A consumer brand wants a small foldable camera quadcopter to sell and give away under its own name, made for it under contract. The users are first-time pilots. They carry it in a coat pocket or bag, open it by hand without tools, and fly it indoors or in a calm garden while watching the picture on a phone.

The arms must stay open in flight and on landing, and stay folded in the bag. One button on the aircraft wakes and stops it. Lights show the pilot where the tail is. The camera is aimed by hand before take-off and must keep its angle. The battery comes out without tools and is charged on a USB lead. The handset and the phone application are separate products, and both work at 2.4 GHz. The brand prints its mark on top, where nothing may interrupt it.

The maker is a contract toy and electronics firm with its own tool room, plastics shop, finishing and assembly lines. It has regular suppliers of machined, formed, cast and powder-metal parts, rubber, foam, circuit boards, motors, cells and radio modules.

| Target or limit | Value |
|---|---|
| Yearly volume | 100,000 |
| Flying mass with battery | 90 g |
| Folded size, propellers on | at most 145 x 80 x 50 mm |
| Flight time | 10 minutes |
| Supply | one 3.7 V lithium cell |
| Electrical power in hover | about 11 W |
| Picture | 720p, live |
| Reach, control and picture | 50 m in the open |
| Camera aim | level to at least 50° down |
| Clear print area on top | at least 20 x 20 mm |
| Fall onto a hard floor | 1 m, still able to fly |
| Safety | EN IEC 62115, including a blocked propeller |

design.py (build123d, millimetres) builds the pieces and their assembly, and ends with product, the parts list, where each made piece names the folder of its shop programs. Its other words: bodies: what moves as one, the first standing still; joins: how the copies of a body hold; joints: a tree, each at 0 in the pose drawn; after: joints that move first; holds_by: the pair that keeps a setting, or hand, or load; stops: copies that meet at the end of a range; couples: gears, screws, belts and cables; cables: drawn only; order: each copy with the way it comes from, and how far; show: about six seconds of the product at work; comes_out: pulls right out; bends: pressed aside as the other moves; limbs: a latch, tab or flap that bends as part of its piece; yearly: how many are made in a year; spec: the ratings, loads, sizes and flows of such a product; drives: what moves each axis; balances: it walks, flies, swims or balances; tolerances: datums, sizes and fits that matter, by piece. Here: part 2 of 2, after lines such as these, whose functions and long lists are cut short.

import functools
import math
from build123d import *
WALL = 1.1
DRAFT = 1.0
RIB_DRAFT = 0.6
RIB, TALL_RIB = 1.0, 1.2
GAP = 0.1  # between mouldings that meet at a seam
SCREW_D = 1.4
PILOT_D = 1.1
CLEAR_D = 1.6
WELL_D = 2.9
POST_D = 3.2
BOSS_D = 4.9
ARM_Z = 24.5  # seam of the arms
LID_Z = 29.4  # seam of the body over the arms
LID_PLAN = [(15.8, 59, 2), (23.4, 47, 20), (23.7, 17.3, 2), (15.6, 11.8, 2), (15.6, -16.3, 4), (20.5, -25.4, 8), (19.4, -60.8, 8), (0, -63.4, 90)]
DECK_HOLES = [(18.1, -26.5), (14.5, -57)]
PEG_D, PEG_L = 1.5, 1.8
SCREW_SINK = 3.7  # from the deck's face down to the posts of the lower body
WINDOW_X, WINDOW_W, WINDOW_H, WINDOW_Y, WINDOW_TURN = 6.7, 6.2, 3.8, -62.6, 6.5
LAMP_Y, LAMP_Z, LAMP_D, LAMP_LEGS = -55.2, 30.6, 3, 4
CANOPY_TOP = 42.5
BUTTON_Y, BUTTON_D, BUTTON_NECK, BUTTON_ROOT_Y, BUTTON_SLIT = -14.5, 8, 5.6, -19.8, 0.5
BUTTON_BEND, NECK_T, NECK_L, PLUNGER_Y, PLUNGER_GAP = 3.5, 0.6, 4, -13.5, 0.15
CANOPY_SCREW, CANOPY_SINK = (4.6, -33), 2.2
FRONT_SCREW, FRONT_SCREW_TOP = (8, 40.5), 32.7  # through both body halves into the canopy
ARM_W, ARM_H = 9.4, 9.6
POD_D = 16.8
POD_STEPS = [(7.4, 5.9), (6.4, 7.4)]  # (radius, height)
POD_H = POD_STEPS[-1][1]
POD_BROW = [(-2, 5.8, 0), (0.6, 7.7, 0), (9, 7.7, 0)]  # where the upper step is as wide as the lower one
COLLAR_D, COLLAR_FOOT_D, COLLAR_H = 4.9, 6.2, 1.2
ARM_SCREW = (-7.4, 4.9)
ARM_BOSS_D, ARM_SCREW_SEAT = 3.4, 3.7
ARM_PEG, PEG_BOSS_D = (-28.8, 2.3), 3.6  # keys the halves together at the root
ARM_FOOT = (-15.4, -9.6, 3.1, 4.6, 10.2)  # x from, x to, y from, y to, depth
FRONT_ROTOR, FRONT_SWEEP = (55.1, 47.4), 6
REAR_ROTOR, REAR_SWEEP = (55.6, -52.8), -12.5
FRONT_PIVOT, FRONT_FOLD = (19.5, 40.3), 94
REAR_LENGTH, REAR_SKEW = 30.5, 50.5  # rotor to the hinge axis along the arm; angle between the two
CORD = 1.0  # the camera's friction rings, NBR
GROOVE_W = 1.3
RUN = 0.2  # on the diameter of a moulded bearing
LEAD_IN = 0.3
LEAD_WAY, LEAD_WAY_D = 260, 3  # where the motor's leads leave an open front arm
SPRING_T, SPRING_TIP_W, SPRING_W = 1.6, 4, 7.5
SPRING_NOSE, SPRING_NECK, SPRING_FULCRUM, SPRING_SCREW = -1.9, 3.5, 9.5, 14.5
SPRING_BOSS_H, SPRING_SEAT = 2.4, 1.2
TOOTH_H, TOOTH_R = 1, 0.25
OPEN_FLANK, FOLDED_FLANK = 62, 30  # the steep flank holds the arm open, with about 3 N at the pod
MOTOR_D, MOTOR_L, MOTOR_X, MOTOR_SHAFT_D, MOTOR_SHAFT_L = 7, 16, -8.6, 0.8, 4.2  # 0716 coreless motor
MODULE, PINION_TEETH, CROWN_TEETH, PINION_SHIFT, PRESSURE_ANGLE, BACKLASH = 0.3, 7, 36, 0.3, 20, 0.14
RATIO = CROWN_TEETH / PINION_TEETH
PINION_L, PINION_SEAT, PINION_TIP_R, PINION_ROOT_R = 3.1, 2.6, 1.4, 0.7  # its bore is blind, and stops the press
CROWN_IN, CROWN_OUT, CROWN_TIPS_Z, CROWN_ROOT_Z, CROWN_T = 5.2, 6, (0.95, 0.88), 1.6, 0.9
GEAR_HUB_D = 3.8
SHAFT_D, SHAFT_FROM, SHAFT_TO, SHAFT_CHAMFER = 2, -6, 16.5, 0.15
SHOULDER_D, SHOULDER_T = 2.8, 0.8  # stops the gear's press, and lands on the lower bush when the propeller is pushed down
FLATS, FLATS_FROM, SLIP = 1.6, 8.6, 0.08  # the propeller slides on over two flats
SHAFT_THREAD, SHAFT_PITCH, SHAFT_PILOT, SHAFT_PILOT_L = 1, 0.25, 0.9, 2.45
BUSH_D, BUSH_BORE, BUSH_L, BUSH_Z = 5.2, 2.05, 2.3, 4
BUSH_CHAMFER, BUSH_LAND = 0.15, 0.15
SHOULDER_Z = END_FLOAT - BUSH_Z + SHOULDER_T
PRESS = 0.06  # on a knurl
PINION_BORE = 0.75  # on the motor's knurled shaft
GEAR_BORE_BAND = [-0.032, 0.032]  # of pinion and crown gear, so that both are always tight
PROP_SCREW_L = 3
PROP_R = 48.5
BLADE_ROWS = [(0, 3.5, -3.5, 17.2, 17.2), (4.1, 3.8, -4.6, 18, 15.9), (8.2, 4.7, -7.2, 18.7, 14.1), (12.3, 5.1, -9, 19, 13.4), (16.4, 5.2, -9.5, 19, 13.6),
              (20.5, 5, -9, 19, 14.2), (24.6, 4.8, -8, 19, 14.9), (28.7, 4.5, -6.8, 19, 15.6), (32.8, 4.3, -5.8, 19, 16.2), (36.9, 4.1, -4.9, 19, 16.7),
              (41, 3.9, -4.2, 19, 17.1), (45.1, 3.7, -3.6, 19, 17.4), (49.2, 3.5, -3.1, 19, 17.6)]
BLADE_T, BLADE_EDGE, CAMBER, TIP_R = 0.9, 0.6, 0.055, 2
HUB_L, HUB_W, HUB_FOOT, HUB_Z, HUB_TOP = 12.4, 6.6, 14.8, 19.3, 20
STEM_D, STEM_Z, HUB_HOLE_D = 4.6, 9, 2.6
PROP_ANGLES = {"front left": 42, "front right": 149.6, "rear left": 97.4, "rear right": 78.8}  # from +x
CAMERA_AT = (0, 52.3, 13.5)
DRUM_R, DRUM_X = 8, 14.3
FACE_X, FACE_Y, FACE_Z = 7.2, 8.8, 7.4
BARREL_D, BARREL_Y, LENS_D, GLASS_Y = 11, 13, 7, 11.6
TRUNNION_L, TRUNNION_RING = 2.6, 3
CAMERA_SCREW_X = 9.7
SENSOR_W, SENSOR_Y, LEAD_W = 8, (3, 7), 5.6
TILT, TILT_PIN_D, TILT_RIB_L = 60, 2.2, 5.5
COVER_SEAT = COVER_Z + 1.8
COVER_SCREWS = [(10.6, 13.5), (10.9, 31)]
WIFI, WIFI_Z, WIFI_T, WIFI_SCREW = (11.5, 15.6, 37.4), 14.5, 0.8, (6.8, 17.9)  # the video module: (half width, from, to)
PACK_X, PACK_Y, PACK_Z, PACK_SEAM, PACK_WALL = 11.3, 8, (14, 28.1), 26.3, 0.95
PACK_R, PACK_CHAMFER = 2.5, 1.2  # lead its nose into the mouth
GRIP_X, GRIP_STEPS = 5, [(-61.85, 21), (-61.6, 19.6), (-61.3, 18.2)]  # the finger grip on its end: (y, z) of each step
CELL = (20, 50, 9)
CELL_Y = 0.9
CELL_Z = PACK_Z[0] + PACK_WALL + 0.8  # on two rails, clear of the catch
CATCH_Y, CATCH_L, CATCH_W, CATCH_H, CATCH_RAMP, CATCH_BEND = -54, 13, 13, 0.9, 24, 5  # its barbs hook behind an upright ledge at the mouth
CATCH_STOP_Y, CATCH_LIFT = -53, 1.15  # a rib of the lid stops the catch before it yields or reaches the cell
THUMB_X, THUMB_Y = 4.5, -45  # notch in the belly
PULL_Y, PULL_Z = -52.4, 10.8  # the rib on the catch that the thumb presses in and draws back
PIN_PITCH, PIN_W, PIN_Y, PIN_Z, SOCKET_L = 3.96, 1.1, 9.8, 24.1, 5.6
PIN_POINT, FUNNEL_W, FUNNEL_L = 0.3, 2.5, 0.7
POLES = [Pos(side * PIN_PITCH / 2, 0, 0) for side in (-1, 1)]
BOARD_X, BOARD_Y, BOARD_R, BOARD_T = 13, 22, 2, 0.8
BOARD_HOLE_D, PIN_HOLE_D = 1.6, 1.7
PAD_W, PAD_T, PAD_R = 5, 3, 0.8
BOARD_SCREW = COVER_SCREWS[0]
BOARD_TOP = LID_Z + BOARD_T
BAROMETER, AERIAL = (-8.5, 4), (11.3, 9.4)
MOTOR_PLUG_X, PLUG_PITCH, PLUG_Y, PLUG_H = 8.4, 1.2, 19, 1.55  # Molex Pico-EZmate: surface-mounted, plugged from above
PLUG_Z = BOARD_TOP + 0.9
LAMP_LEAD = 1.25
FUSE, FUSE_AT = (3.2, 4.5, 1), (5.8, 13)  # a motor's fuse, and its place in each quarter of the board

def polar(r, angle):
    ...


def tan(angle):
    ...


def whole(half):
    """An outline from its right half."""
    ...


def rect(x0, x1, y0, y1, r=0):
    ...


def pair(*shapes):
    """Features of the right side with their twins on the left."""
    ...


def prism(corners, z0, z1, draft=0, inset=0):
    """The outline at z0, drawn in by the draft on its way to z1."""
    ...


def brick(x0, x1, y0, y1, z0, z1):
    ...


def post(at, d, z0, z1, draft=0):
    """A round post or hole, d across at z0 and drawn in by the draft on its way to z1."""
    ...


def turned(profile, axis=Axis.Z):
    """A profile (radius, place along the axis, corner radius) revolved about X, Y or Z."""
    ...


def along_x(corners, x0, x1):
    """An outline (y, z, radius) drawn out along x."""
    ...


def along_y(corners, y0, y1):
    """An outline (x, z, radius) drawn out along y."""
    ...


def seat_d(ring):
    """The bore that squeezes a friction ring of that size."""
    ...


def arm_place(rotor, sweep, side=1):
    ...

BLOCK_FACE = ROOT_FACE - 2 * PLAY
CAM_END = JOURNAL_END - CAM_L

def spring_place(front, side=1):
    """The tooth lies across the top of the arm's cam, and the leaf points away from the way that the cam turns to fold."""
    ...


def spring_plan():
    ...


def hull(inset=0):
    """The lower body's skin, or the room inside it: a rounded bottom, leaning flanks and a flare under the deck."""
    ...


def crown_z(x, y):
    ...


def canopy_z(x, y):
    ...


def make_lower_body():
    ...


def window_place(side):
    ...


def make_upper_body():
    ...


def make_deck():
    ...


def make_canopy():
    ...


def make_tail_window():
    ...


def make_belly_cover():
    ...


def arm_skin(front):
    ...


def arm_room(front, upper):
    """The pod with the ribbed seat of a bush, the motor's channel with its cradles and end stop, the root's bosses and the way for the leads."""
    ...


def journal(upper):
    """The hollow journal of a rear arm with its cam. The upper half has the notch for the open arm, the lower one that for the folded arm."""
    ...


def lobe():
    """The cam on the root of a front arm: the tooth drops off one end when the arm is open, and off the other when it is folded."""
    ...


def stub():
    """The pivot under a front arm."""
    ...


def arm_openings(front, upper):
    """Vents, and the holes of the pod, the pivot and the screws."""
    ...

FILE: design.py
@functools.cache
def arm_half(front, upper):
    """A half of a right arm, drawn above the seam."""
    rim = POD_D / 2
    with BuildPart() as half:
        add(arm_skin(front))
        if not front:
            add(journal(upper))
        elif upper:
            add(lobe())
        # the guard mount on the pod's outer wall
        add([prism(rect(rim - 0.9, rim + 0.5, y - 0.5, y + 0.5, 0.3), 0, 2.4, 4) for y in (-2.1, 2.1)])
        if upper:
            collar = [(0, POD_H), (COLLAR_FOOT_D / 2, POD_H), (COLLAR_D / 2 + 0.05, POD_H + 0.2, 0.4), (COLLAR_D / 2, POD_H + COLLAR_H, 0.3), (0, POD_H + COLLAR_H)]
            brow = (post((0, 0), 2 * POD_STEPS[0][0] - 0.2, 5, POD_H, DRAFT) & prism([*POD_BROW, *((x, -y, r) for x, y, r in reversed(POD_BROW))], 4, 9)).solid()
            add([brick(rim - 0.5, rim + 0.5, -2, 2, 0, 0.9), turned(collar), brow.fillet(0.4, brow.faces().sort_by(Axis.Z)[-1].edges())])
        add(arm_room(front, upper), mode=Mode.SUBTRACT)
        if front and not upper:
            add([stub(), prism(rect(*ARM_FOOT[:4], 0.6), ARM_H / 2 - 0.6, ARM_FOOT[4], 2)])
        if upper:
            add([post((ARM_SCREW[0], y), PILOT_D, 0, ARM_H / 2 - 0.95) for y in (ARM_SCREW[1], -ARM_SCREW[1])], mode=Mode.SUBTRACT)
        else:  # the peg and the tabs that centre the upper half
            add(Pos(*ARM_PEG) * turned([(0, 0), (PEG_D / 2, 0), (PEG_D / 2, 0.2 - PEG_L), (PEG_D / 2 - 0.2, -PEG_L), (0, -PEG_L)]))
            lip = [(rim - 2.05, -0.7), (rim - WALL - 0.15, -0.7), (rim - WALL - 0.06, 0), (rim - 0.5, 0), (rim - 0.5, 4.1), (rim - 2.12, 4.1)]
            with PolarLocations(0, 3, start_angle=-100, angular_range=200, endpoint=True):
                add((turned(lip) & prism(rect(0, 9, -1.2, 1.2), -1, 5, -DRAFT)).solid())
        add(arm_openings(front, upper), mode=Mode.SUBTRACT)
    return half.part


def handed(shape, upper, right):
    """Something drawn for the upper half of a right arm, taken over to another half."""
    shape = shape if upper else shape.mirror(Plane.XY)
    return shape if right else shape.mirror(Plane.XZ)


def arm_piece(front, upper, right):
    with BuildPart() as piece:
        add(handed(arm_half(front, upper), upper, right))
    return piece.part


def make_front_right_arm_upper():
    return arm_piece(front=True, upper=True, right=True)


def make_front_right_arm_lower():
    return arm_piece(front=True, upper=False, right=True)


def make_front_left_arm_upper():
    return arm_piece(front=True, upper=True, right=False)


def make_front_left_arm_lower():
    return arm_piece(front=True, upper=False, right=False)


def make_rear_right_arm_upper():
    return arm_piece(front=False, upper=True, right=True)


def make_rear_right_arm_lower():
    return arm_piece(front=False, upper=False, right=True)


def make_rear_left_arm_upper():
    return arm_piece(front=False, upper=True, right=False)


def make_rear_left_arm_lower():
    return arm_piece(front=False, upper=False, right=False)


def spring_well():
    return post((SPRING_SCREW, 0), WELL_D, 0, SPRING_SEAT).fuse(post((SPRING_SCREW, 0), CLEAR_D, 0, SPRING_BOSS_H))


@functools.cache
def make_detent_spring():
    """Drawn straight, and so by its preload into the arm's cam."""
    tooth = [(-TOOTH_H / tan(FOLDED_FLANK), 0, 0), (0, -TOOTH_H, TOOTH_R), (TOOTH_H / tan(OPEN_FLANK), 0, 0)]
    with BuildPart() as spring:
        add(prism(spring_plan(), 0, SPRING_T))
        add(along_y(tooth, GAP - SPRING_TIP_W / 2, SPRING_TIP_W / 2 - GAP))
        add(post((SPRING_SCREW, 0), BOSS_D, SPRING_T, SPRING_BOSS_H, 5))
        add(spring_well(), mode=Mode.SUBTRACT)
    return spring.part


# ---------------------------------------------------------------- Propellers and their drive

def blade_sections():
    """Both blades from tip to tip: edge on the +y side, highest point of the camber line and edge on the -y side."""
    rows = [*((-r, -trail, -lead, low, high) for r, lead, trail, high, low in BLADE_ROWS[:0:-1]), *BLADE_ROWS]
    return [(Vector(x, y0, z0), Vector(x, (y0 + y1) / 2, (z0 + z1) / 2 + CAMBER * (y0 - y1)), Vector(x, y1, z1)) for x, y0, y1, z0, z1 in rows]


@functools.cache
def under_blades():
    """All that lies below the blades' camber lines."""
    sections = []
    for a, middle, b in blade_sections():
        arc = Edge.make_three_point_arc(a + (a - middle) * 0.1, middle, b + (b - middle) * 0.1)
        a, b = arc.start_point(), arc.end_point()
        corners = [b, (b.X, -30, b.Z), (b.X, -30, -10), (a.X, 30, -10), (a.X, 30, a.Z), a]
        sections.append(Wire([arc, *Wire.make_polygon(corners, close=False).edges()]))
    return Solid.make_loft(sections)


def hub_oval(*levels):
    """The hub between two levels (z, inset)."""
    return Solid.make_loft([Wire([Edge.make_ellipse(HUB_L / 2 - inset, HUB_W / 2 - inset, Plane.XY.offset(z))]) for z, inset in levels], ruled=True)


@functools.cache
def make_propeller_b():
    """Turns anticlockwise, seen from above."""
    edge, thick, sections = Vector(0, 0, BLADE_EDGE / 2), Vector(0, 0, BLADE_T / 2), []
    for a, middle, b in blade_sections():
        sections.append(Wire([Edge.make_three_point_arc(a + edge, middle + thick, b + edge), Edge.make_line(b + edge, b - edge),
                              Edge.make_three_point_arc(b - edge, middle - thick, a - edge), Edge.make_line(a - edge, a + edge)]))
    tip = BLADE_ROWS[-2]
    with BuildPart() as prop:
        add(Solid.make_loft(sections))
        end = [(PROP_R - 18, tip[2] - 3, 0), (PROP_R, tip[2] + 0.6, TIP_R), (PROP_R, tip[1] - 0.3, TIP_R), (PROP_R - 18, tip[1] + 2, 0)]
        add(prism([(0, -20, 0), *end, (0, 20, 0), *((-x, -y, r) for x, y, r in end)], 10, 22), mode=Mode.INTERSECT)
        dome = hub_oval((HUB_FOOT, 0), (HUB_Z + 0.2, 0.3))
        add(dome.fillet(0.7, dome.faces().sort_by(Axis.Z)[-1].edges()) - under_blades())
        add((hub_oval((HUB_FOOT, 0.7), (HUB_Z, 0.4)) & under_blades()).solid())
        add(prism(rect(-HUB_L / 2 + 1.6, HUB_L / 2 - 1.6, -1.9, 1.9, 1.85), HUB_Z, HUB_TOP, 30))
        add(post((0, 0), STEM_D, STEM_Z, SHAFT_TO + WALL, -DRAFT))
        bore, flat = (SHAFT_D + SLIP) / 2, (FLATS + SLIP) / 2
        add((post((0, 0), 2 * bore, STEM_Z, SHAFT_TO) & brick(-2, 2, -flat, flat, STEM_Z, SHAFT_TO)).solid(), mode=Mode.SUBTRACT)
        add(turned([(0, STEM_Z), (bore + LEAD_IN, STEM_Z), (SHAFT_THREAD / 2 + 0.05, STEM_Z + 1), (SHAFT_THREAD / 2 + 0.05, SHAFT_TO + WALL),
                    (HUB_HOLE_D / 2, SHAFT_TO + WALL), (HUB_HOLE_D / 2, 21), (0, 21)]), mode=Mode.SUBTRACT)
    return prop.part


def make_propeller_a():
    """Turns clockwise, seen from above."""
    with BuildPart() as prop:
        add(make_propeller_b().mirror(Plane.XZ))
    return prop.part


def tooth_half_angle(r):
    """Half the angle that a pinion tooth takes at radius r, in radians."""
    base = MODULE * PINION_TEETH / 2 * math.cos(math.radians(PRESSURE_ANGLE))
    involute = lambda angle: math.tan(angle) - angle
    return (math.pi / 2 + 2 * PINION_SHIFT * tan(PRESSURE_ANGLE)) / PINION_TEETH + involute(math.radians(PRESSURE_ANGLE)) - involute(math.acos(min(base / r, 1)))


@functools.cache
def make_pinion():
    radii = [PINION_ROOT_R + (PINION_TIP_R - PINION_ROOT_R) * k / 10 for k in range(11)]
    with BuildPart() as pinion:
        with BuildSketch():
            with BuildLine():
                for k in range(PINION_TEETH):
                    way, step = 360 * k / PINION_TEETH, 360 / PINION_TEETH
                    rise, fall = ([polar(r, way + side * math.degrees(tooth_half_angle(r))) for r in radii] for side in (-1, 1))
                    Spline(*rise)
                    ThreePointArc(rise[-1], polar(PINION_TIP_R, way), fall[-1])
                    Spline(*fall[::-1])
                    ThreePointArc(fall[0], polar(PINION_ROOT_R, way + step / 2), rise[0].rotate(Axis.Z, step))
            make_face()
        extrude(amount=PINION_L)
        bore = PINION_BORE / 2
        add(turned([(0, 0), (bore + 0.08, 0), (bore, 0.25), (bore, PINION_SEAT), (0, PINION_SEAT)]), mode=Mode.SUBTRACT)
    return pinion.part


def crown_tooth_section(r):
    """At each radius the crown's tooth is the rack that rolls on the pinion."""
    roll = r / RATIO
    slope = math.tan(math.acos(MODULE * PINION_TEETH / 2 * math.cos(math.radians(PRESSURE_ANGLE)) / roll))
    half = roll * (math.pi / PINION_TEETH - tooth_half_angle(roll)) - BACKLASH / 2
    tip_z = CROWN_TIPS_Z[0] + (CROWN_TIPS_Z[1] - CROWN_TIPS_Z[0]) * (r - CROWN_IN) / (CROWN_OUT - CROWN_IN)
    tip, root = (min(half + (z - roll) * slope, math.pi * r / CROWN_TEETH - 0.06) for z in (tip_z, CROWN_ROOT_Z))
    return Wire.make_polygon([(r, -tip, tip_z), (r, tip, tip_z), (r, root, CROWN_ROOT_Z), (r, -root, CROWN_ROOT_Z)])


@functools.cache
def make_crown_gear():
    hub, top, bore = GEAR_HUB_D / 2, CROWN_ROOT_Z + CROWN_T, (SHAFT_D - PRESS) / 2
    with BuildPart() as gear:
        add(turned([(bore + 0.15, SHOULDER_Z), (hub - 0.1, SHOULDER_Z), (hub, CROWN_ROOT_Z, 0.3), (CROWN_OUT + 0.1, CROWN_ROOT_Z), (CROWN_OUT + 0.1, top), (hub, top, 0.3),
                    (hub - 0.05, BUSH_Z), (bore + 0.2, BUSH_Z), (bore, BUSH_Z - 0.3), (bore, SHOULDER_Z + 0.3)]))
        tooth = Solid.make_loft([crown_tooth_section(r) for r in (CROWN_IN, (CROWN_IN + CROWN_OUT) / 2, CROWN_OUT)])
        with PolarLocations(0, CROWN_TEETH, start_angle=180 / CROWN_TEETH):
            add(tooth)
    return gear.part


def shaft_profile(top=SHAFT_TO, hollow_end=True):
    r, shoulder, pilot, edge, under = SHAFT_D / 2, SHOULDER_D / 2, SHAFT_PILOT / 2, SHAFT_CHAMFER, SHOULDER_Z - SHOULDER_T
    hollow = [(pilot, top), (pilot, top - SHAFT_PILOT_L), (0, top - SHAFT_PILOT_L - 0.2)] if hollow_end else [(0, top)]
    return [(0, SHAFT_FROM), (r - edge, SHAFT_FROM), (r, SHAFT_FROM + edge), (r, under), (shoulder, under), (shoulder, SHOULDER_Z), (r, SHOULDER_Z),
            (r, top - edge), (r - edge, top), *hollow]

@functools.cache
def make_rotor_shaft():
    """Knurled under the gear, with two flats that drive the propeller, and hollow for the propeller's thread-forming screw."""
    with BuildPart() as shaft:
        add(turned(shaft_profile()))
        add([brick(-SHAFT_D, SHAFT_D, side * FLATS / 2, side * SHAFT_D, FLATS_FROM, SHAFT_TO) for side in (1, -1)], mode=Mode.SUBTRACT)
    return shaft.part


def bush_end():
    """The outline of a bush's lower end, from the bore outward. The outer chamfer ends in a land, for the punch."""
    bore, rim, edge = BUSH_BORE / 2, BUSH_D / 2, BUSH_CHAMFER
    return [(bore, edge), (bore + edge, 0), (rim - BUSH_LAND - 2 * edge, 0), (rim - BUSH_LAND, edge), (rim, edge)]


@functools.cache
def make_bush():
    with BuildPart() as bush:
        add(turned([*bush_end(), *((r, BUSH_L - z) for r, z in reversed(bush_end()))]))
    return bush.part


# ---------------------------------------------------------------- Camera: each shell is drawn above the seam

def trunnion_ring_x():
    return DRUM_X + TRUNNION_L - GROOVE_W / 2


@functools.cache
def camera_skin():
    shoulder, end, ring = (seat_d(TRUNNION_RING) - RUN) / 2, DRUM_X + TRUNNION_L, TRUNNION_RING / 2
    right = [(DRUM_R, DRUM_X - 0.1, 0.9), (shoulder, DRUM_X, 0), (shoulder, end - GROOVE_W, 0), (ring, end - GROOVE_W, 0), (ring, end, 0), (0, end, 0)]
    with BuildPart() as skin:
        add(turned([*((r, -x, edge) for r, x, edge in right[::-1]), *right], Axis.X))
        add(turned([(0, 6), (BARREL_D / 2, 6), (BARREL_D / 2 - 0.1, BARREL_Y - 0.1, 0.6), (0, BARREL_Y + 0.05)], Axis.Y))
        split(bisect_by=Plane.XY)
        face = prism(rect(-FACE_X, FACE_X, 0, FACE_Y, 1.5), 0, FACE_Z, DRAFT)
        add(face.fillet(1.2, face.faces().sort_by(Axis.Z)[-1].edges()))
    return skin.part


def camera_wells():
    return pair(post((CAMERA_SCREW_X, 0), WELL_D, 1.8, DRUM_R + 1, -DRAFT), post((CAMERA_SCREW_X, 0), CLEAR_D, 0, 3))


def tilt_slot():
    """A pin of the upper body runs in this slot and ends the tilt both ways."""
    half, wide = TILT_PIN_D / 2 + 0.03, TILT_PIN_D + 2 * RUN
    fan = Rot(0, 0, 90) * Solid.make_cylinder(DRUM_R + 1, wide, angle=TILT)
    ends = [Rot(0, 0, 90 + angle) * brick(3, DRUM_R + 1, -half, half, 0, wide) for angle in (0, TILT)]
    return Plane.YZ * Pos(0, 0, -wide / 2) * (fan.fuse(*ends) - post((0, 0), 2 * (DRUM_R - 1.7), -1, wide + 1))


def camera_room():
    """The inside of a shell, the lens's hole and the flat lead's slot."""
    inner, barrel = DRUM_R - WALL, BARREL_D / 2 - WALL
    return [turned([(0, WALL - DRUM_X), (inner, WALL + 0.15 - DRUM_X), (inner, DRUM_X - WALL - 0.15), (0, DRUM_X - WALL)], Axis.X),
            prism(rect(-FACE_X, FACE_X, 0, FACE_Y, 1.5), 0, FACE_Z - WALL, DRAFT, WALL),
            turned([(0, 6), (barrel, 6), (barrel - 0.1, BARREL_Y - WALL - 0.1), (LENS_D / 2, BARREL_Y - WALL - 0.1), (LENS_D / 2, 14), (0, 14)], Axis.Y),
            brick(-LEAD_W / 2, LEAD_W / 2, -DRUM_R - 1, -DRUM_R + 2, 0, 0.5)]


def camera_shell(upper):
    back = SENSOR_Y[0] - 0.05
    with BuildPart() as shell:
        add(camera_skin())
        add(camera_room(), mode=Mode.SUBTRACT)
        # the camera's pocket, with ribs behind, beside, before and above it, and the screw bosses
        side = SENSOR_W / 2 + GAP
        add(pair(prism(rect(1.6, 1.6 + RIB, back - 0.5, FACE_Y - 0.7), SENSOR_W / 2, FACE_Z - 0.7, -RIB_DRAFT),
                 prism(rect(LENS_D / 2 + GAP, side + RIB / 2, SENSOR_Y[1] + 0.08, FACE_Y - 0.6), 0, FACE_Z - 0.8, -RIB_DRAFT)))
        add([prism(rect(-side - RIB, side + RIB, back - RIB, back), 0, FACE_Z - 0.4, -RIB_DRAFT),
             *pair(prism(rect(side, side + RIB, back - 0.5, FACE_Y - 0.5), 0, FACE_Z - 0.7, -RIB_DRAFT),
                   (post((CAMERA_SCREW_X, 0), POST_D if upper else BOSS_D, 0, DRUM_R, -RIB_DRAFT) & turned(rect(0, DRUM_R - 0.5, 0, DRUM_X), Axis.X)).solid())])
        add(brick(-LEAD_W / 2, LEAD_W / 2, back - 2, back, 0, 0.5), mode=Mode.SUBTRACT)
        add([tilt_slot(), *pair(post((CAMERA_SCREW_X, 0), PILOT_D + 0.06, 0, 5, RIB_DRAFT))] if upper else camera_wells(), mode=Mode.SUBTRACT)
        if not upper:
            mirror(about=Plane.XY, mode=Mode.REPLACE)
    return shell.part


def make_camera_upper():
    return camera_shell(upper=True)


def make_camera_lower():
    return camera_shell(upper=False)


# ---------------------------------------------------------------- Battery case, whose end is the lower tail

def pack_form(z, inset=0):
    """The case from its seam to the level z, or the room inside it."""
    sides = prism(rect(-PACK_X, PACK_X, -70, PACK_Y, PACK_R), PACK_SEAM, z, RIB_DRAFT, inset)
    sides = sides.split(Plane((0, PACK_Y - PACK_CHAMFER - 0.4 * inset, z), z_dir=(0, 1, math.copysign(1, z - PACK_SEAM))), Keep.BOTTOM)
    tail = hull().translate((0, inset * 1.1 - 0.3, inset * 0.4)) if z < PACK_SEAM else prism(whole(LID_PLAN), PACK_SEAM - 1, 30, DRAFT, inset)
    return (sides & tail).solid()


def pack_openings():
    """Slots in the floor and the slit round the catch."""
    low, slit = PACK_Z[0], 0.9
    tongue = lambda grow: brick(-CATCH_W / 2 - grow, CATCH_W / 2 + grow, CATCH_Y - 0.6 - grow, CATCH_Y + CATCH_L + (0 if grow else 1), low - 1, low + PACK_WALL + 0.2)
    return [tongue(slit) - tongue(0), *(prism(rect(-5.5, 5.5, y - 1.5, y + 1.5, 1.45), low - 1, low + PACK_WALL + 0.2) for y in range(-34, 2, 6))]


def socket_notch():
    return prism(rect(-4.3, 4.3, PACK_Y - 3, PACK_Y + 1), PIN_Z - 2, PACK_SEAM + 1, -DRAFT)


@functools.cache
def make_battery_tray():
    low = PACK_Z[0]
    with BuildPart() as tray:
        add(pack_form(low))
        add([pack_form(low + PACK_WALL, PACK_WALL), socket_notch(), *pack_openings()], mode=Mode.SUBTRACT)
        # barbs and thumb rib of the catch, the cell's rails, and the wall that shields it from the socket
        barb = [(CATCH_Y, low, 0), (CATCH_Y, low - CATCH_H, 0), (CATCH_Y + 0.5, low - CATCH_H, 0), (CATCH_Y + 0.5 + CATCH_H / tan(CATCH_RAMP), low, 0)]
        add(pair(along_x(barb, THUMB_X + 0.2, CATCH_W / 2 - 0.1), brick(5.8, 7.8, CATCH_Y + CATCH_L + 1, CELL_Y, low + PACK_WALL, CELL_Z)))
        add(prism(rect(0.5 - THUMB_X, THUMB_X - 0.5, PULL_Y - WALL / 2, PULL_Y + WALL / 2, 0.4), PULL_Z, low, -DRAFT))
        add(prism(rect(PACK_WALL / 2 - PACK_X, PACK_X - PACK_WALL / 2, CELL_Y + 0.2, CELL_Y + 0.2 + RIB), CELL_Z + CELL[2] - 0.8, low + PACK_WALL, -RIB_DRAFT))
        add([brick(-GRIP_X, GRIP_X, -70, y, low, z) for y, z in GRIP_STEPS], mode=Mode.SUBTRACT)
    return tray.part


@functools.cache
def make_battery_lid():
    with BuildPart() as lid:
        add(pack_form(PACK_Z[1]))
        add(pack_form(PACK_Z[1] - WALL, WALL), mode=Mode.SUBTRACT)
        tongue = PACK_X - PACK_WALL - GAP
        add(pair(prism(rect(tongue - RIB, tongue, -54, CELL_Y), PACK_Z[1] - WALL / 2, PACK_SEAM - 1, DRAFT)))  # centres it for welding
        add(prism(rect(-THUMB_X, THUMB_X, CATCH_STOP_Y - RIB / 2, CATCH_STOP_Y + RIB / 2), PACK_Z[0] + PACK_WALL + CATCH_LIFT, PACK_Z[1] - WALL / 2, -RIB_DRAFT))
        with BuildSketch(Plane.XY.offset(PACK_Z[1])):
            with Locations((0, -20)), GridLocations(9.4, 6, 2, 8):
                SlotOverall(7, 3)
        extrude(amount=-WALL - GAP, mode=Mode.SUBTRACT)
    return lid.part


# ---------------------------------------------------------------- Flight board

def pin_x(x, end, pin, pins):
    """Where a pin of the socket at x lies, on the board's front (end 1) or rear (end -1) edge."""
    return x + end * ((pins + 1) / 2 - pin) * PLUG_PITCH


def make_flight_board():
    with BuildPart() as board:
        add(prism(rect(-BOARD_X, BOARD_X, -BOARD_Y, BOARD_Y, BOARD_R), 0, BOARD_T))
        with Locations(*((side * BOARD_SCREW[0], BOARD_SCREW[1], BOARD_T) for side in (1, -1))):
            Hole(BOARD_HOLE_D / 2)
        with Locations(*((side * PIN_PITCH / 2, PIN_Y, BOARD_T) for side in (1, -1))):
            Hole(PIN_HOLE_D / 2)
    return board.part


def make_barometer_pad():
    """Stuck to the upper body. Its dry face lies on the board, where the sensor sinks into it by a third and breathes through it."""
    with BuildPart() as pad:
        with BuildSketch():
            RectangleRounded(PAD_W, PAD_W, PAD_R)
        extrude(amount=PAD_T)
    return pad.part


# ---------------------------------------------------------------- Bought parts

@functools.cache
def make_screw(length):
    """Pan-head self-tapping screw."""
    r = SCREW_D / 2
    with BuildPart() as screw:
        add(turned([(0, -length), (0.15, -length), (r, 1.12 - length), (r, 0), (1.35, 0), (1.35, 0.67), (0.95, 1.16), (0, 1.16)]))
        add([brick(-0.7, 0.7, -0.15, 0.15, 0.5, 2), brick(-0.15, 0.15, -0.7, 0.7, 0.5, 2)], mode=Mode.SUBTRACT)
    return screw.part


def make_propeller_screw():
    r = SHAFT_THREAD / 2
    with BuildPart() as screw:
        add(turned([(0, -PROP_SCREW_L), (r - 0.15, -PROP_SCREW_L), (r, 0.15 - PROP_SCREW_L), (r, 0), (1, 0), (1, 0.4), (0.7, 0.65), (0, 0.65)]))
        add([brick(-0.6, 0.6, -0.12, 0.12, 0.3, 2), brick(-0.12, 0.12, -0.6, 0.6, 0.3, 2)], mode=Mode.SUBTRACT)
    return screw.part


@functools.cache
def make_ring(bore):
    with BuildPart() as ring:
        Torus((bore + CORD) / 2, CORD / 2)
    return ring.part


def make_motor():
    with BuildPart() as motor:
        Cylinder(MOTOR_D / 2, MOTOR_L, align=(Align.CENTER, Align.CENTER, Align.MAX))
        chamfer(motor.edges().filter_by(GeomType.CIRCLE), 0.25)
        Hole(MOTOR_SHAFT_D / 2 + 0.02, MOTOR_L - 2)
    return motor.part


def make_motor_armature():
    with BuildPart() as armature:
        add(post((0, 0), MOTOR_SHAFT_D, 2.05 - MOTOR_L, MOTOR_SHAFT_L))
    return armature.part


def make_lamp():
    with BuildPart() as lamp:
        add(turned([(0, 0), (1.9, 0), (1.9, 1), (LAMP_D / 2, 1), (LAMP_D / 2, 5.16, 1.45), (0, 5.16)]))
        with Locations((-LAMP_LEAD, 0, -LAMP_LEGS / 2), (LAMP_LEAD, 0, -LAMP_LEGS / 2)):
            Box(0.5, 0.5, LAMP_LEGS)
    return lamp.part


def make_camera():
    """Looks along z."""
    barrel, front = LENS_D / 2 - 0.02, BARREL_Y - 0.5
    with BuildPart() as camera:
        add(brick(-SENSOR_W / 2, SENSOR_W / 2, -SENSOR_W / 2, SENSOR_W / 2, *SENSOR_Y))
        add(turned([(0, SENSOR_Y[1]), (barrel, SENSOR_Y[1]), (barrel, front), (2.8, front), (1.5, GLASS_Y), (0, GLASS_Y)]))
    return camera.part


def make_camera_lens():
    with BuildPart() as lens:
        add(turned([(0, GLASS_Y), (1.4, GLASS_Y), (1.4, GLASS_Y + 0.6, 0.55), (0, GLASS_Y + 0.6)]))
    return lens.part


def make_video_module():
    """Its shield faces down, to the vents; the socket of the camera's lead is on top."""
    half, start, end = WIFI
    with BuildPart() as module:
        add(prism(rect(-half, half, start, end, 1), 0, WIFI_T))
        add([brick(-7, 7, start + 6, end - 5.5, -1.8, 0), brick(-4, 4, end - 3, end - 0.4, WIFI_T, WIFI_T + 1.1)])
        add(pair(post(WIFI_SCREW, BOARD_HOLE_D, 0, WIFI_T)), mode=Mode.SUBTRACT)
    return module.part


def make_motor_fuse():
    wide, long, thick = FUSE
    with BuildPart() as fuse:
        add(brick(-wide / 2, wide / 2, -long / 2, long / 2, 0, thick))
    return fuse.part


def make_cell():
    wide, long, thick = CELL
    with BuildPart() as cell:
        add(along_y(rect(-wide / 2, wide / 2, 0, thick, 2), CELL_Y - long, CELL_Y))
    return cell.part


def make_battery_pin():
    """A pin of the header, bent up into the board."""
    half, tip = PIN_W / 2, PACK_Y - SOCKET_L + 1
    with BuildPart() as pin:
        add(along_x([(tip, PIN_Z - half, 0), (PIN_Y + half, PIN_Z - half, 0.6), (PIN_Y + half, BOARD_TOP + 0.8, 0), (PIN_Y - half, BOARD_TOP + 0.8, 0),
                     (PIN_Y - half, PIN_Z + half, 0), (tip, PIN_Z + half, 0)], -half, half))
        chamfer(pin.faces().sort_by(Axis.Y)[0].edges(), PIN_POINT)
    return pin.part


def contact_room(half=PIN_W / 2 + 0.35):
    return brick(-half, half, PACK_Y - SOCKET_L, PACK_Y - FUNNEL_L - 0.2, PIN_Z - half, PIN_Z + half)


def make_battery_contact():
    with BuildPart() as contact:
        add(contact_room())
        add(contact_room(PIN_W / 2).translate((0, 0.7, 0)), mode=Mode.SUBTRACT)
    return contact.part


def make_battery_socket():
    half = FUNNEL_W / 2
    funnel = Plane.XZ * prism(rect(-half, half, PIN_Z - half, PIN_Z + half), -PACK_Y, FUNNEL_L - PACK_Y, 42)
    with BuildPart() as socket:
        add([brick(-4.25, 4.25, PACK_Y - SOCKET_L, PACK_Y, PIN_Z - 2, PACK_SEAM), brick(-5.2, 5.2, PACK_Y - 2, PACK_Y - PACK_WALL - 0.1, PIN_Z - 2.8, PACK_SEAM)])
        with Locations(*POLES):
            add([contact_room(), contact_room(PIN_W / 2 + 0.1).translate((0, 1, 0)), funnel], mode=Mode.SUBTRACT)
    return socket.part


def make_battery_header():
    with BuildPart() as header:
        add(brick(-3.9, 3.9, PACK_Y + 0.3, PIN_Y + 1.5, PIN_Z - 1.6, LID_Z))
        add([at * make_battery_pin() for at in POLES], mode=Mode.SUBTRACT)
    return header.part


# ---------------------------------------------------------------- Places

ARMS = {"front left": (FRONT_ROTOR, FRONT_SWEEP, -1), "front right": (FRONT_ROTOR, FRONT_SWEEP, 1),
        "rear left": (REAR_ROTOR, REAR_SWEEP, -1), "rear right": (REAR_ROTOR, REAR_SWEEP, 1)}
AT = {name: arm_place(*sizes) for name, sizes in ARMS.items()}
CLOCKWISE = ("front left", "rear right")
ALONG_ARM, UPSIDE_DOWN = Rot(0, 90, 0), Rot(180, 0, 0)
CAMERA = Pos(*CAMERA_AT)
MOTORS = {hand: [AT[name] * Pos(MOTOR_X, 0, 0) * ALONG_ARM for name in ARMS if (name in CLOCKWISE) == (hand == "A")] for hand in "AB"}
SPRINGS = [spring_place(name.startswith("front"), side) for name, (_, _, side) in ARMS.items()]


def both(at, z):
    return [Pos(side * at[0], at[1], z) for side in (-1, 1)]


def prop_place(name):
    return Location(AT[name].position, (0, 0, PROP_ANGLES[name]))


def rear_axis(name):
    return AT[name] * Location((-REAR_LENGTH, 0, 0), (0, 0, ARMS[name][2] * REAR_SKEW))


def spot(place, *point):
    return [round(v, 3) for v in (place * Pos(*point)).position]


def way(place, *direction):
    return [round(v, 4) for v in (place * Pos(*direction)).position - place.position]


if __name__ == "__main__":
    motor, armature, propeller_screw, lamp = make_motor(), make_motor_armature(), make_propeller_screw(), make_lamp()
    propeller_a = make_propeller_a()
    assembly = Compound(children=[
        Pos() * make_lower_body(),  # Lower body-1
        Pos() * make_upper_body(),  # Upper body-1
        Pos() * make_canopy(),  # Canopy-1
        Pos() * make_deck(),  # Deck-1
        Pos() * make_belly_cover(),  # Belly cover-1
        *[window_place(side) * make_tail_window() for side in (-1, 1)],  # Tail window
        *[at * Rot(90, 0, 0) * lamp for at in both((WINDOW_X, LAMP_Y), LAMP_Z)],  # Tail lamp
        AT["front left"] * make_front_left_arm_upper(),  # Front left arm upper-1
        AT["front left"] * make_front_left_arm_lower(),  # Front left arm lower-1
        AT["front right"] * make_front_right_arm_upper(),  # Front right arm upper-1
        AT["front right"] * make_front_right_arm_lower(),  # Front right arm lower-1
        AT["rear left"] * make_rear_left_arm_upper(),  # Rear left arm upper-1
        AT["rear left"] * make_rear_left_arm_lower(),  # Rear left arm lower-1
        AT["rear right"] * make_rear_right_arm_upper(),  # Rear right arm upper-1
        AT["rear right"] * make_rear_right_arm_lower(),  # Rear right arm lower-1
        *[at * motor for at in MOTORS["A"]],  # Motor A
        *[at * motor for at in MOTORS["B"]],  # Motor B
        *[at * armature for at in MOTORS["A"]],  # Motor armature A
        *[at * armature for at in MOTORS["B"]],  # Motor armature B
        *[at * Pos(MOTOR_X + MOTOR_SHAFT_L - PINION_SEAT, 0, 0) * ALONG_ARM * Rot(0, 0, 180) * make_pinion() for at in AT.values()],  # Pinion
        *[at * make_crown_gear() for at in AT.values()],  # Crown gear
        *[prop_place(name) * make_rotor_shaft() for name in ARMS],  # Rotor shaft
        *[at * Pos(0, 0, z) * make_bush() for at in AT.values() for z in (BUSH_Z, -BUSH_Z - BUSH_L)],  # Bush
        *[prop_place(name) * propeller_a for name in ARMS if name in CLOCKWISE],  # Propeller A
        *[prop_place(name) * make_propeller_b() for name in ARMS if name not in CLOCKWISE],  # Propeller B
        *[at * Pos(0, 0, SHAFT_TO + WALL) * propeller_screw for at in AT.values()],  # Propeller screw
        *[at * Pos(ARM_SCREW[0], side * ARM_SCREW[1], -ARM_SCREW_SEAT) * UPSIDE_DOWN * make_screw(7) for at in AT.values() for side in (-1, 1)],  # Arm screw
        *[at * make_detent_spring() for at in SPRINGS],  # Detent spring
        *[at * Pos(SPRING_SCREW, 0, SPRING_SEAT) * UPSIDE_DOWN * make_screw(5) for at in SPRINGS],  # Spring screw
        CAMERA * make_camera_upper(),  # Camera upper-1
        CAMERA * make_camera_lower(),  # Camera lower-1
        CAMERA * Rot(-90, 0, 0) * make_camera(),  # Camera-1
        CAMERA * Rot(-90, 0, 0) * make_camera_lens(),  # Camera lens-1
        *[CAMERA * at * ALONG_ARM * make_ring(TRUNNION_RING) for at in both((trunnion_ring_x(), 0), 0)],  # Camera friction ring
        *[CAMERA * at * UPSIDE_DOWN * make_screw(6) for at in both((CAMERA_SCREW_X, 0), -1.8)],  # Camera screw
        Pos(0, 0, LID_Z) * make_flight_board(),  # Flight board-1
        *[at * make_motor_fuse() for y in (-FUSE_AT[1], FUSE_AT[1]) for at in both((FUSE_AT[0], y), BOARD_TOP)],  # Motor fuse
        Pos(*BAROMETER, BOARD_TOP) * make_barometer_pad(),  # Barometer pad-1
        Pos() * make_battery_header(),  # Battery header-1
        *[at * make_battery_pin() for at in POLES],  # Battery pin
        Pos(0, 0, WIFI_Z) * make_video_module(),  # Video module-1
        *[at * make_screw(5) for at in both(WIFI_SCREW, WIFI_Z + WIFI_T)],  # Module screw
        Pos() * make_battery_tray(),  # Battery tray-1
        Pos() * make_battery_lid(),  # Battery lid-1
        Pos(0, 0, CELL_Z) * make_cell(),  # Cell-1
        Pos() * make_battery_socket(),  # Battery socket-1
        *[at * make_battery_contact() for at in POLES],  # Battery contact
        *[at * make_screw(5) for at in both(BOARD_SCREW, BOARD_TOP)],  # Board screw
        *[at * make_screw(5) for hole in DECK_HOLES for at in both(hole, crown_z(*hole) - SCREW_SINK + 0.9)],  # Body screw
        *[at * UPSIDE_DOWN * make_screw(8) for at in both(FRONT_SCREW, LID_Z - 1.2)],  # Nose screw
        *[at * UPSIDE_DOWN * make_screw(5) for at in both(CANOPY_SCREW, crown_z(*CANOPY_SCREW) - CANOPY_SINK)],  # Canopy screw
        *[at * UPSIDE_DOWN * make_screw(5) for hole in COVER_SCREWS for at in both(hole, COVER_SEAT)],  # Cover screw
    ])


# ---------------------------------------------------------------- Product

def made(name, material="ABS", finish="#26262a plastic"):
    return {name: {"folder": name.lower().replace(" ", "_"), "material": material, "finish": finish}}


# Seen from its shaft, a motor turns the same way as its propeller does from above.
TURNS, LEADS = {"A": "clockwise", "B": "anticlockwise"}, {"A": ("red", "blue"), "B": ("white", "black")}  # plus, minus
MOTOR = {hand: f"coreless DC motor 0716, 7 x 16 mm, 3.7 V, 65000 rpm, 1.5 A, knurled shaft, {TURNS[hand]} with the {LEADS[hand][0]} lead on plus" for hand in "AB"}
SOCKET, HEADER = "2-pole socket, 3.96 mm pitch, 10 A", "2-pole right-angle header, 3.96 mm pitch, 10 A"
CAMERA_UNIT = "720p camera module, 8 x 8 mm, with lens and flat lead"

pieces = {
    **made("Lower body"), **made("Upper body"), **made("Belly cover"), **made("Camera upper"), **made("Camera lower"), **made("Battery tray"), **made("Battery lid"),
    **made("Canopy", finish="#eeeef2 plastic"), **made("Deck", finish="#c8c9cc paint"), **made("Tail window", finish="#f2f2f2 plastic"),
    **{key: value for name in ARMS for half in ("upper", "lower") for key, value in made(f"{name.capitalize()} arm {half}").items()},
    **made("Propeller A", "PP", "#303032 plastic"), **made("Propeller B", "PP", "#303032 plastic"),
    **made("Crown gear", "acetal (POM)", "white plastic"), **made("Pinion", "PA6", "#d99a2b plastic"),
    **made("Bush", "sintered bronze", "bronze"), **made("Flight board", "FR4", "green plastic"), **made("Barometer pad", "foam", "black foam"),
    **made("Rotor shaft", "cold-heading steel C10C", "nickel"),
    "Detent spring": {"folder": "detent_spring", "material": "acetal (POM)", "finish": "#26262a plastic", "flexible": True},
    **{f"Motor {hand}": {"bought": MOTOR[hand], "material": "steel", "finish": "nickel", "grams": 2.8} for hand in "AB"},
    **{f"Motor armature {hand}": {"bought": MOTOR[hand], "material": "steel", "finish": "steel", "grams": 0.07} for hand in "AB"},
    "Camera": {"bought": CAMERA_UNIT, "finish": "black plastic", "grams": 0.6},
    "Camera lens": {"bought": CAMERA_UNIT, "material": "glass", "finish": "#7a1826 plastic", "grams": 0.02},
    "Video module": {"bought": "720p Wi-Fi video module, 3.7 V 0.9 W", "finish": "#1d4f8f plastic", "grams": 1.9},
    "Cell": {"bought": "lithium-polymer pouch cell 902050, 3.7 V 800 mAh 15C, with protection board and thermistor", "finish": "aluminium", "grams": 17},
    "Battery socket": {"bought": SOCKET, "material": "PA6", "finish": "white plastic", "grams": 0.17},
    "Battery contact": {"bought": SOCKET, "material": "phosphor bronze", "finish": "nickel", "grams": 0.07},
    "Battery header": {"bought": HEADER, "material": "PA6", "finish": "white plastic", "grams": 0.17},
    "Battery pin": {"bought": HEADER, "material": "brass", "finish": "nickel", "grams": 0.12},
    "Motor fuse": {"bought": "resettable fuse 1812, holds 2 A, trips at 4 A, 6 V", "finish": "black plastic", "grams": 0.04},
    "Tail lamp": {"bought": "LED 3"},
    "Camera friction ring": {"bought": "ORING 3x1"},
    "Propeller screw": {"bought": "thread-forming pan-head screw M1x3, cross recess, with locking patch", "material": "steel", "finish": "blackened steel", "grams": 0.03,
                        "threads": [{"male": True, "d": SHAFT_THREAD, "pitch": -SHAFT_PITCH, "from": [0, 0, 0], "to": [0, 0, -PROP_SCREW_L]}]},
    **{f"{name} screw": {"bought": f"TAPPING {SCREW_D}x{length}", "finish": "blackened steel"}
       for name, length in (("Arm", 7), ("Camera", 6), ("Nose", 8), ("Board", 5), ("Body", 5), ("Canopy", 5), ("Cover", 5), ("Spring", 5), ("Module", 5))},
}

UP, DOWN = [0, 0, 1], [0, 0, -1]
ROTOR_SPEED = 9900 * 6  # degrees a second at full throttle, where each propeller lifts 0.44 N; it hovers at 7400 rpm
FOLDED = {"front": FRONT_FOLD, "rear": 180}
PARKED = {"front": 5, "rear": -7}  # blades' angle to the arm when it is folded


def put(copies, come_from=None, travel=30):
    return {"put": [copies] if isinstance(copies, str) else copies, **({"from": come_from, "travel": travel} if come_from else {})}


def copies(name, *numbers):
    return [f"{name}-{n}" for n in numbers]


def folds(end, angle):
    return {f"{end} {side} fold": angle for side in ("left", "right")}


def cable(d, colour, points):
    """A lead through points (body, place), each with the lead's direction there."""
    spots = [Vector(*at) for _, at in points]
    ways = [((spots[min(k + 1, len(spots) - 1)] - at).normalized() if k + 1 < len(spots) else Vector()) + ((at - spots[k - 1]).normalized() if k else Vector()) for k, at in enumerate(spots)]
    return {"d": d, "finish": f"{colour} plastic", "through": [[body, [round(v, 2) for v in at], [round(v, 3) for v in to.normalized()]] for (body, _), at, to in zip(points, spots, ways)]}


bodies = {"frame": ["Lower body-1"]}
park = {f"{name} rotor": round((side * (sweep + PARKED[name.split()[0]]) - PROP_ANGLES[name] + 90) % 180 - 90, 1) for name, (_, sweep, side) in ARMS.items()}
joins, joints, stops, bends, couples, drives, cables, arm_steps, propeller_steps = [], [], [], [], [], [], [], [], []
for n, (name, (rotor, sweep, side)) in enumerate(ARMS.items(), 1):
    at, end, hand = AT[name], name.split()[0], "A" if name in CLOCKWISE else "B"
    arm, upper, lower = f"{name} arm", f"{name.capitalize()} arm upper-1", f"{name.capitalize()} arm lower-1"
    propeller, motor_can, motor_shaft = (f"{piece} {hand}-{1 if end == 'front' else 2}" for piece in ("Propeller", "Motor", "Motor armature"))
    pinion_copy, gear_copy, shaft_copy, spring_copy = (f"{piece}-{n}" for piece in ("Pinion", "Crown gear", "Rotor shaft", "Detent spring"))
    top_bush, low_bush = copies("Bush", 2 * n - 1, 2 * n)
    screws = copies("Arm screw", 2 * n - 1, 2 * n)
    bodies[arm] = [upper, lower, motor_can, top_bush, low_bush, *screws]
    bodies[f"{name} rotor"] = [shaft_copy, gear_copy, propeller, f"Propeller screw-{n}"]
    bodies[f"{name} armature"] = [motor_shaft, pinion_copy]
    joins += [[top_bush, upper, "press"], [low_bush, lower, "press"], [gear_copy, shaft_copy, "press"],
              [pinion_copy, motor_shaft, "press"], [motor_can, lower, "press"]]  # the two screwed halves clamp the motor between them
    hinge = ({"at": [side * FRONT_PIVOT[0], FRONT_PIVOT[1], ARM_Z], "axis": [0, 0, -side]} if end == "front" else
             {"at": spot(rear_axis(name), BLOCK_FACE, 0, 0), "axis": way(rear_axis(name), side, 0, 0), "lifted": True})
    joints += [{"name": f"{name} fold", "type": "hinge", "on": "frame", "moves": arm, **hinge, "range": [0, FOLDED[end]],
                "after": {**park, **folds("rear", FOLDED["rear"])} if end == "front" else park, "holds_by": [spring_copy, upper]},
               {"name": f"{name} rotor", "type": "hinge", "on": arm, "moves": f"{name} rotor", "at": spot(at, 0, 0, 0), "axis": UP},
               {"name": f"{name} motor", "type": "hinge", "on": arm, "moves": f"{name} armature", "at": spot(at, MOTOR_X, 0, 0), "axis": way(at, 1, 0, 0)}]
    meeting = [[lower, "Lower body-1"], [upper, "Lower body-1"]] if end == "front" else [[upper, "Upper body-1"], [lower, "Upper body-1"]]
    stops += [{"joint": f"{name} fold", "at": angle, "between": between} for angle, between in zip((0, FOLDED[end]), meeting)]
    bends += [[spring_copy, half] for half in ([upper] if end == "front" else [upper, lower])]
    couples.append({"follows": f"{name} motor", "drive": f"{name} rotor", "ratio": RATIO, "between": [pinion_copy, gear_copy]})
    drives.append({"joint": f"{name} rotor", "by": [motor_can, motor_shaft], "rated": 0.002, "peak": 0.0034, "speed": ROTOR_SPEED})
    arm_steps += [
        {"group": f"{name} motor", "steps": [put([motor_can, motor_shaft]), put(pinion_copy, way(at, 1, 0, 0), 6)]},
        {"group": f"{name} shaft", "steps": [put(shaft_copy), put(gear_copy, UP, 22)]},
        {"group": f"{name} top", "steps": [put(upper), put(top_bush, DOWN, 10)]},
        {"group": arm, "steps": [put(lower), put(low_bush, UP, 12), put(f"@{name} motor", UP, 12), put(f"@{name} shaft", UP, 12), put(f"@{name} top", UP, 22),
                                 put(screws, DOWN, 14)]}]
    propeller_steps += [put(propeller, UP, 14), put(f"Propeller screw-{n}", UP, 10)]
    for pin, colour in enumerate(LEADS[hand], 1):  # pin 1 of every motor socket is plus
        edge = 1 if end == "front" else -1
        z, x = 0.7 * (pin - 1.5), pin_x(side * MOTOR_PLUG_X, edge, pin, 2)
        points = [(arm, spot(at, MOTOR_X - MOTOR_L, 0, 2 * z)), (arm, spot(at, MOTOR_X - MOTOR_L - 2.5, -side * 0.2, 1.5 * z))]
        if end == "front":
            inner, out = (Vector(*FRONT_PIVOT) + polar(r, LEAD_WAY) for r in (1, 4.6))
            points += [(arm, spot(at, -32.5, -side * 1.5, z - 0.4)), *((arm, [side * p.X, p.Y, ARM_Z - 0.85 + z]) for p in (inner, out)),
                       ("frame", [x + side, 31.5, 18.8 + z]), ("frame", [x - side, 27, 19.8]), ("frame", [x, 25.8, 24.5]), ("frame", [x, BOARD_Y + 2.8, PLUG_Z - 2.2])]  # it sags, as slack for the fold
        else:
            points += [(arm, spot(rear_axis(name), -1.5, 0, z)), (arm, spot(rear_axis(name), CAM_END, 0, z)),
                       ("frame", [side * 14.9, -52.2, ARM_Z + z]), ("frame", [side * 13.3, -48, ARM_Z + z]), ("frame", [side * 13.5, -42, 25.5 + z]),
                       ("frame", [side * 13.4 + x - side * MOTOR_PLUG_X, -35, 29]), ("frame", [x + side, -27.5, PLUG_Z])]
        cables.append(cable(0.7, colour, [*points, ("frame", [x, edge * BOARD_Y, PLUG_Z]), ("frame", [x, edge * PLUG_Y, PLUG_Z])]))

# Rails: the cell gives 3.7 V at 3 A in hover and 6.3 A at most, through the 10 A header to the board's planes; its regulator gives 3.0 V, 40 mA, to the chips.
# Motors: 1.5 A each at full throttle, by two leads to a keyed 3 A plug at a corner of the board, with a 5 A low-side transistor, a freewheel diode, a 20 milliohm shunt and a resettable fuse that needs no controller.
# The controller reads each shunt in every pulse. It ramps the motors up under 2.8 A, and stops all four when one passes that: a blocked propeller would draw 7 A.
# Video module: 3.7 V, 0.25 A through a high-side transistor, and a shutter line, by three leads; it feeds the camera by a flat lead.
# Tail lamps: white, 10 to 18 mA each through a resistor and a common transistor, by four leads. Gyroscope, barometer and receiver are on the board.
# Motors and video module are plugged in while the body is open, the lamps through the upper body's hatch before the canopy goes on.
# The cell's protection board is its fuse. The pack is taken out to be charged, on a USB lead that is no part of the aircraft.
# The button wakes the controller and stops it; with the controller stopped, resistors hold every gate low and the motors off.
for pin, colour in enumerate(("red", "black", "red", "black"), 1):
    x, to = (-1 if pin < 3 else 1) * WINDOW_X + (-1 if pin % 2 else 1) * LAMP_LEAD, pin_x(0, -1, pin, 4)
    beside_rib = to * 0.7 + math.copysign(0.8, to)
    cables.append(cable(0.6, colour, [("frame", at) for at in ([x, LAMP_Y + LAMP_LEGS, LAMP_Z], [x * 0.8, -47.4, LAMP_Z], [beside_rib * 1.3, -42, LAMP_Z], [beside_rib, -34, LAMP_Z - 1],
                                                               [beside_rib, -28.5, 33.4], [to, -BOARD_Y - 1.5, PLUG_Z + 0.2], [to, -PLUG_Y, PLUG_Z])]))
MODULE_TOP = WIFI_Z + WIFI_T
for pin, colour in enumerate(("yellow", "black", "red"), 1):
    x = pin_x(0, 1, pin, 3)
    cables.append(cable(0.6, colour, [("frame", at) for at in ([x, WIFI[1] + 3, MODULE_TOP], [x, WIFI[1] + 4, 19], [x, 26.5, 24], [x, BOARD_Y + 3, PLUG_Z - 2],
                                                               [x, BOARD_Y, PLUG_Z], [x, PLUG_Y, PLUG_Z])]))
cables.append(cable(0.3, "orange", [("camera", spot(CAMERA, 0, SENSOR_Y[0], 0)), ("camera", spot(CAMERA, 0, -DRUM_R - 0.5, 0)), ("frame", [0, 41, 16.5]),
                                    ("frame", [0, 40, 24]), ("frame", [0, 36, 24]), ("frame", [0, WIFI[2] - 1.7, MODULE_TOP + 4]),
                                    ("frame", [0, WIFI[2] - 1.7, MODULE_TOP + 1.1])]))
cables.append(cable(0.8, "grey", [("frame", at) for at in ([6, WIFI[2] - 3.6, WIFI_Z], [6, WIFI[2] - 5, 10.4], [6, 27, 7.8], [6, 8, 7.6])]))  # Wi-Fi aerial
cables.append(cable(0.6, "white", [("frame", [*AERIAL, BOARD_TOP]), ("frame", [AERIAL[0] - 1.6, AERIAL[1] + 0.6, 32.6]), ("frame", [7, AERIAL[1] + 4, 35.5]), ("frame", [4, 35, 37])]))  # receiver's aerial
for side, colour in ((1, "red"), (-1, "black")):
    top = CELL_Z + CELL[2]
    cables.append(cable(1.1, colour, [("battery", [side * 5, CELL_Y - 9, top]), ("battery", [side * 3, CELL_Y - 4, top + 1.2]), ("battery", [side * 2.1, CELL_Y - 0.3, top + 0.8]),
                                      ("battery", [side * PIN_PITCH / 2, PACK_Y - SOCKET_L, PIN_Z + 0.6])]))

bodies["camera"] = ["Camera upper-1", "Camera lower-1", "Camera-1", "Camera lens-1", *copies("Camera friction ring", 1, 2), *copies("Camera screw", 1, 2)]
bodies["battery"] = ["Battery tray-1", "Battery lid-1", "Cell-1", "Battery socket-1", *copies("Battery contact", 1, 2)]
spin = lambda turns: {f"{name} rotor": park[f"{name} rotor"] + 360 * turns * (-1 if name in CLOCKWISE else 1) for name in ARMS}

product = {
    "name": "Folding camera quadcopter",
    "yearly": 100000,
    "pieces": pieces,
    "bodies": bodies,
    "joins": [*joins, ["Deck-1", "Upper body-1", "glue"], *([part, "Flight board-1", "solder"] for part in (*copies("Battery pin", 1, 2), *copies("Motor fuse", 1, 2, 3, 4))), ["Barometer pad-1", "Upper body-1", "glue"],
              ["Camera lens-1", "Camera-1", "glue"], ["Camera-1", "Camera lower-1", "glue"], ["Battery socket-1", "Battery tray-1", "glue"],
              ["Cell-1", "Battery tray-1", "glue"],
              ["Battery lid-1", "Battery tray-1", "weld"],  # ultrasonic; the bead that melts is left out
              *([copy, "Upper body-1", "glue"] for copy in (*copies("Tail window", 1, 2), *copies("Tail lamp", 1, 2)))],
    "joints": [*joints,
               {"name": "camera tilt", "type": "hinge", "on": "frame", "moves": "camera", "at": list(CAMERA_AT), "axis": [-1, 0, 0], "range": [0, TILT],
                "holds_by": ["Camera friction ring-1", "Lower body-1"]},  # both rings hold it, between both body halves
               {"name": "battery", "type": "slide", "on": "frame", "moves": "battery", "at": [0, PACK_Y, PIN_Z], "axis": [0, -1, 0], "range": [0, 72], "comes_out": True,
                "after": {"battery catch": CATCH_BEND}, "holds_by": ["Battery tray-1", "Lower body-1"]}],
    "limbs": [{"name": "battery catch", "of": "Battery tray-1", "at": [0, CATCH_Y + CATCH_L, PACK_Z[0] + PACK_WALL / 2], "axis": [-1, 0, 0], "range": [0, CATCH_BEND],
               "box": [[-CATCH_W / 2 - 0.3, CATCH_Y - 0.9, PULL_Z - 0.5], [CATCH_W / 2 + 0.3, CATCH_Y + CATCH_L, PACK_Z[0] + PACK_WALL + 0.2]]},
              # Only the round tongue bends, until its plunger has pressed the switch home; the box's corners stay with the canopy
              {"name": "button", "of": "Canopy-1", "at": [0, BUTTON_ROOT_Y, round(canopy_z(0, BUTTON_ROOT_Y) - NECK_T / 2, 1)], "axis": [-1, 0, 0], "range": [0, BUTTON_BEND],
               "box": [[-BUTTON_D / 2, BUTTON_ROOT_Y, BOARD_TOP], [BUTTON_D / 2, BUTTON_Y + BUTTON_D / 2, CANOPY_TOP]]}],
    "stops": [*stops, *({"joint": "camera tilt", "at": at, "between": ["Camera upper-1", "Upper body-1"]} for at in (0, TILT)),
              {"joint": "battery", "at": 0, "between": ["Battery tray-1", "Lower body-1"]}],
    "bends": bends,
    "couples": couples,
    "drives": drives,
    "balances": True,
    "cables": cables,
    "order": [
        *arm_steps,
        {"group": "camera", "steps": [put("Camera lower-1"), put(["Camera-1", "Camera lens-1"], UP, 14), put("Camera upper-1", UP, 14), put(copies("Camera screw", 1, 2), DOWN, 14),
                                      put("Camera friction ring-1", [-1, 0, 0], 5), put("Camera friction ring-2", [1, 0, 0], 5)]},
        {"group": "board", "steps": [put("Flight board-1"), put(copies("Motor fuse", 1, 2, 3, 4), UP, 8), put(["Battery header-1", *copies("Battery pin", 1, 2)], DOWN, 8)]},
        {"group": "lid", "steps": [put("Upper body-1"), put(copies("Tail window", 1, 2), DOWN, 10), put(copies("Tail lamp", 1, 2), DOWN, 10), put("Barometer pad-1", DOWN, 10),
                                   put(copies("Detent spring", 1, 2, 3, 4), DOWN, 10), put(copies("Spring screw", 1, 2, 3, 4), DOWN, 12)]},
        {"group": "pack", "steps": [put("Battery tray-1"), put("Cell-1", UP, 16), put(["Battery socket-1", *copies("Battery contact", 1, 2)], UP, 10), put("Battery lid-1", UP, 8)]},
        put("Lower body-1"), put("Video module-1", UP, 25), put(copies("Module screw", 1, 2), UP, 25), put("@camera", UP, 30), *(put(f"@{name} arm", UP, 25) for name in ARMS),
        put("@board", UP, 14), put(copies("Board screw", 1, 2), UP, 10), put("@lid", UP, 25), put(copies("Body screw", 1, 2, 3, 4), UP, 12),
        put("Canopy-1", UP, 20), put(copies("Canopy screw", 1, 2), DOWN, 32), put(copies("Nose screw", 1, 2), DOWN, 30), put("Deck-1", UP, 12),
        put("Belly cover-1", DOWN, 12), put(copies("Cover screw", 1, 2, 3, 4), DOWN, 12), *propeller_steps, put("@pack", [0, -1, 0], 74)],
    "show": [{"move": park, "seconds": 0.2}, {"move": folds("rear", FOLDED["rear"]), "seconds": 0.7}, {"move": folds("front", FOLDED["front"]), "seconds": 0.5},
             {"move": folds("front", 0), "seconds": 0.5}, {"move": folds("rear", 0), "seconds": 0.7}, {"move": {"camera tilt": 40}, "seconds": 0.5},
             {"light": True, "seconds": 0.3}, {"move": spin(6), "seconds": 2.8, "steady": True}],
    "tolerances": {name: {"features": [{"at": [0, 0, z], "size": GEAR_BORE_BAND}]} for name, z in (("Pinion", PINION_SEAT / 2), ("Crown gear", 0))},
    "spec": {"grams": 90, "volts": 3.7, "watts": 11, "run_hours": 0.17},
}
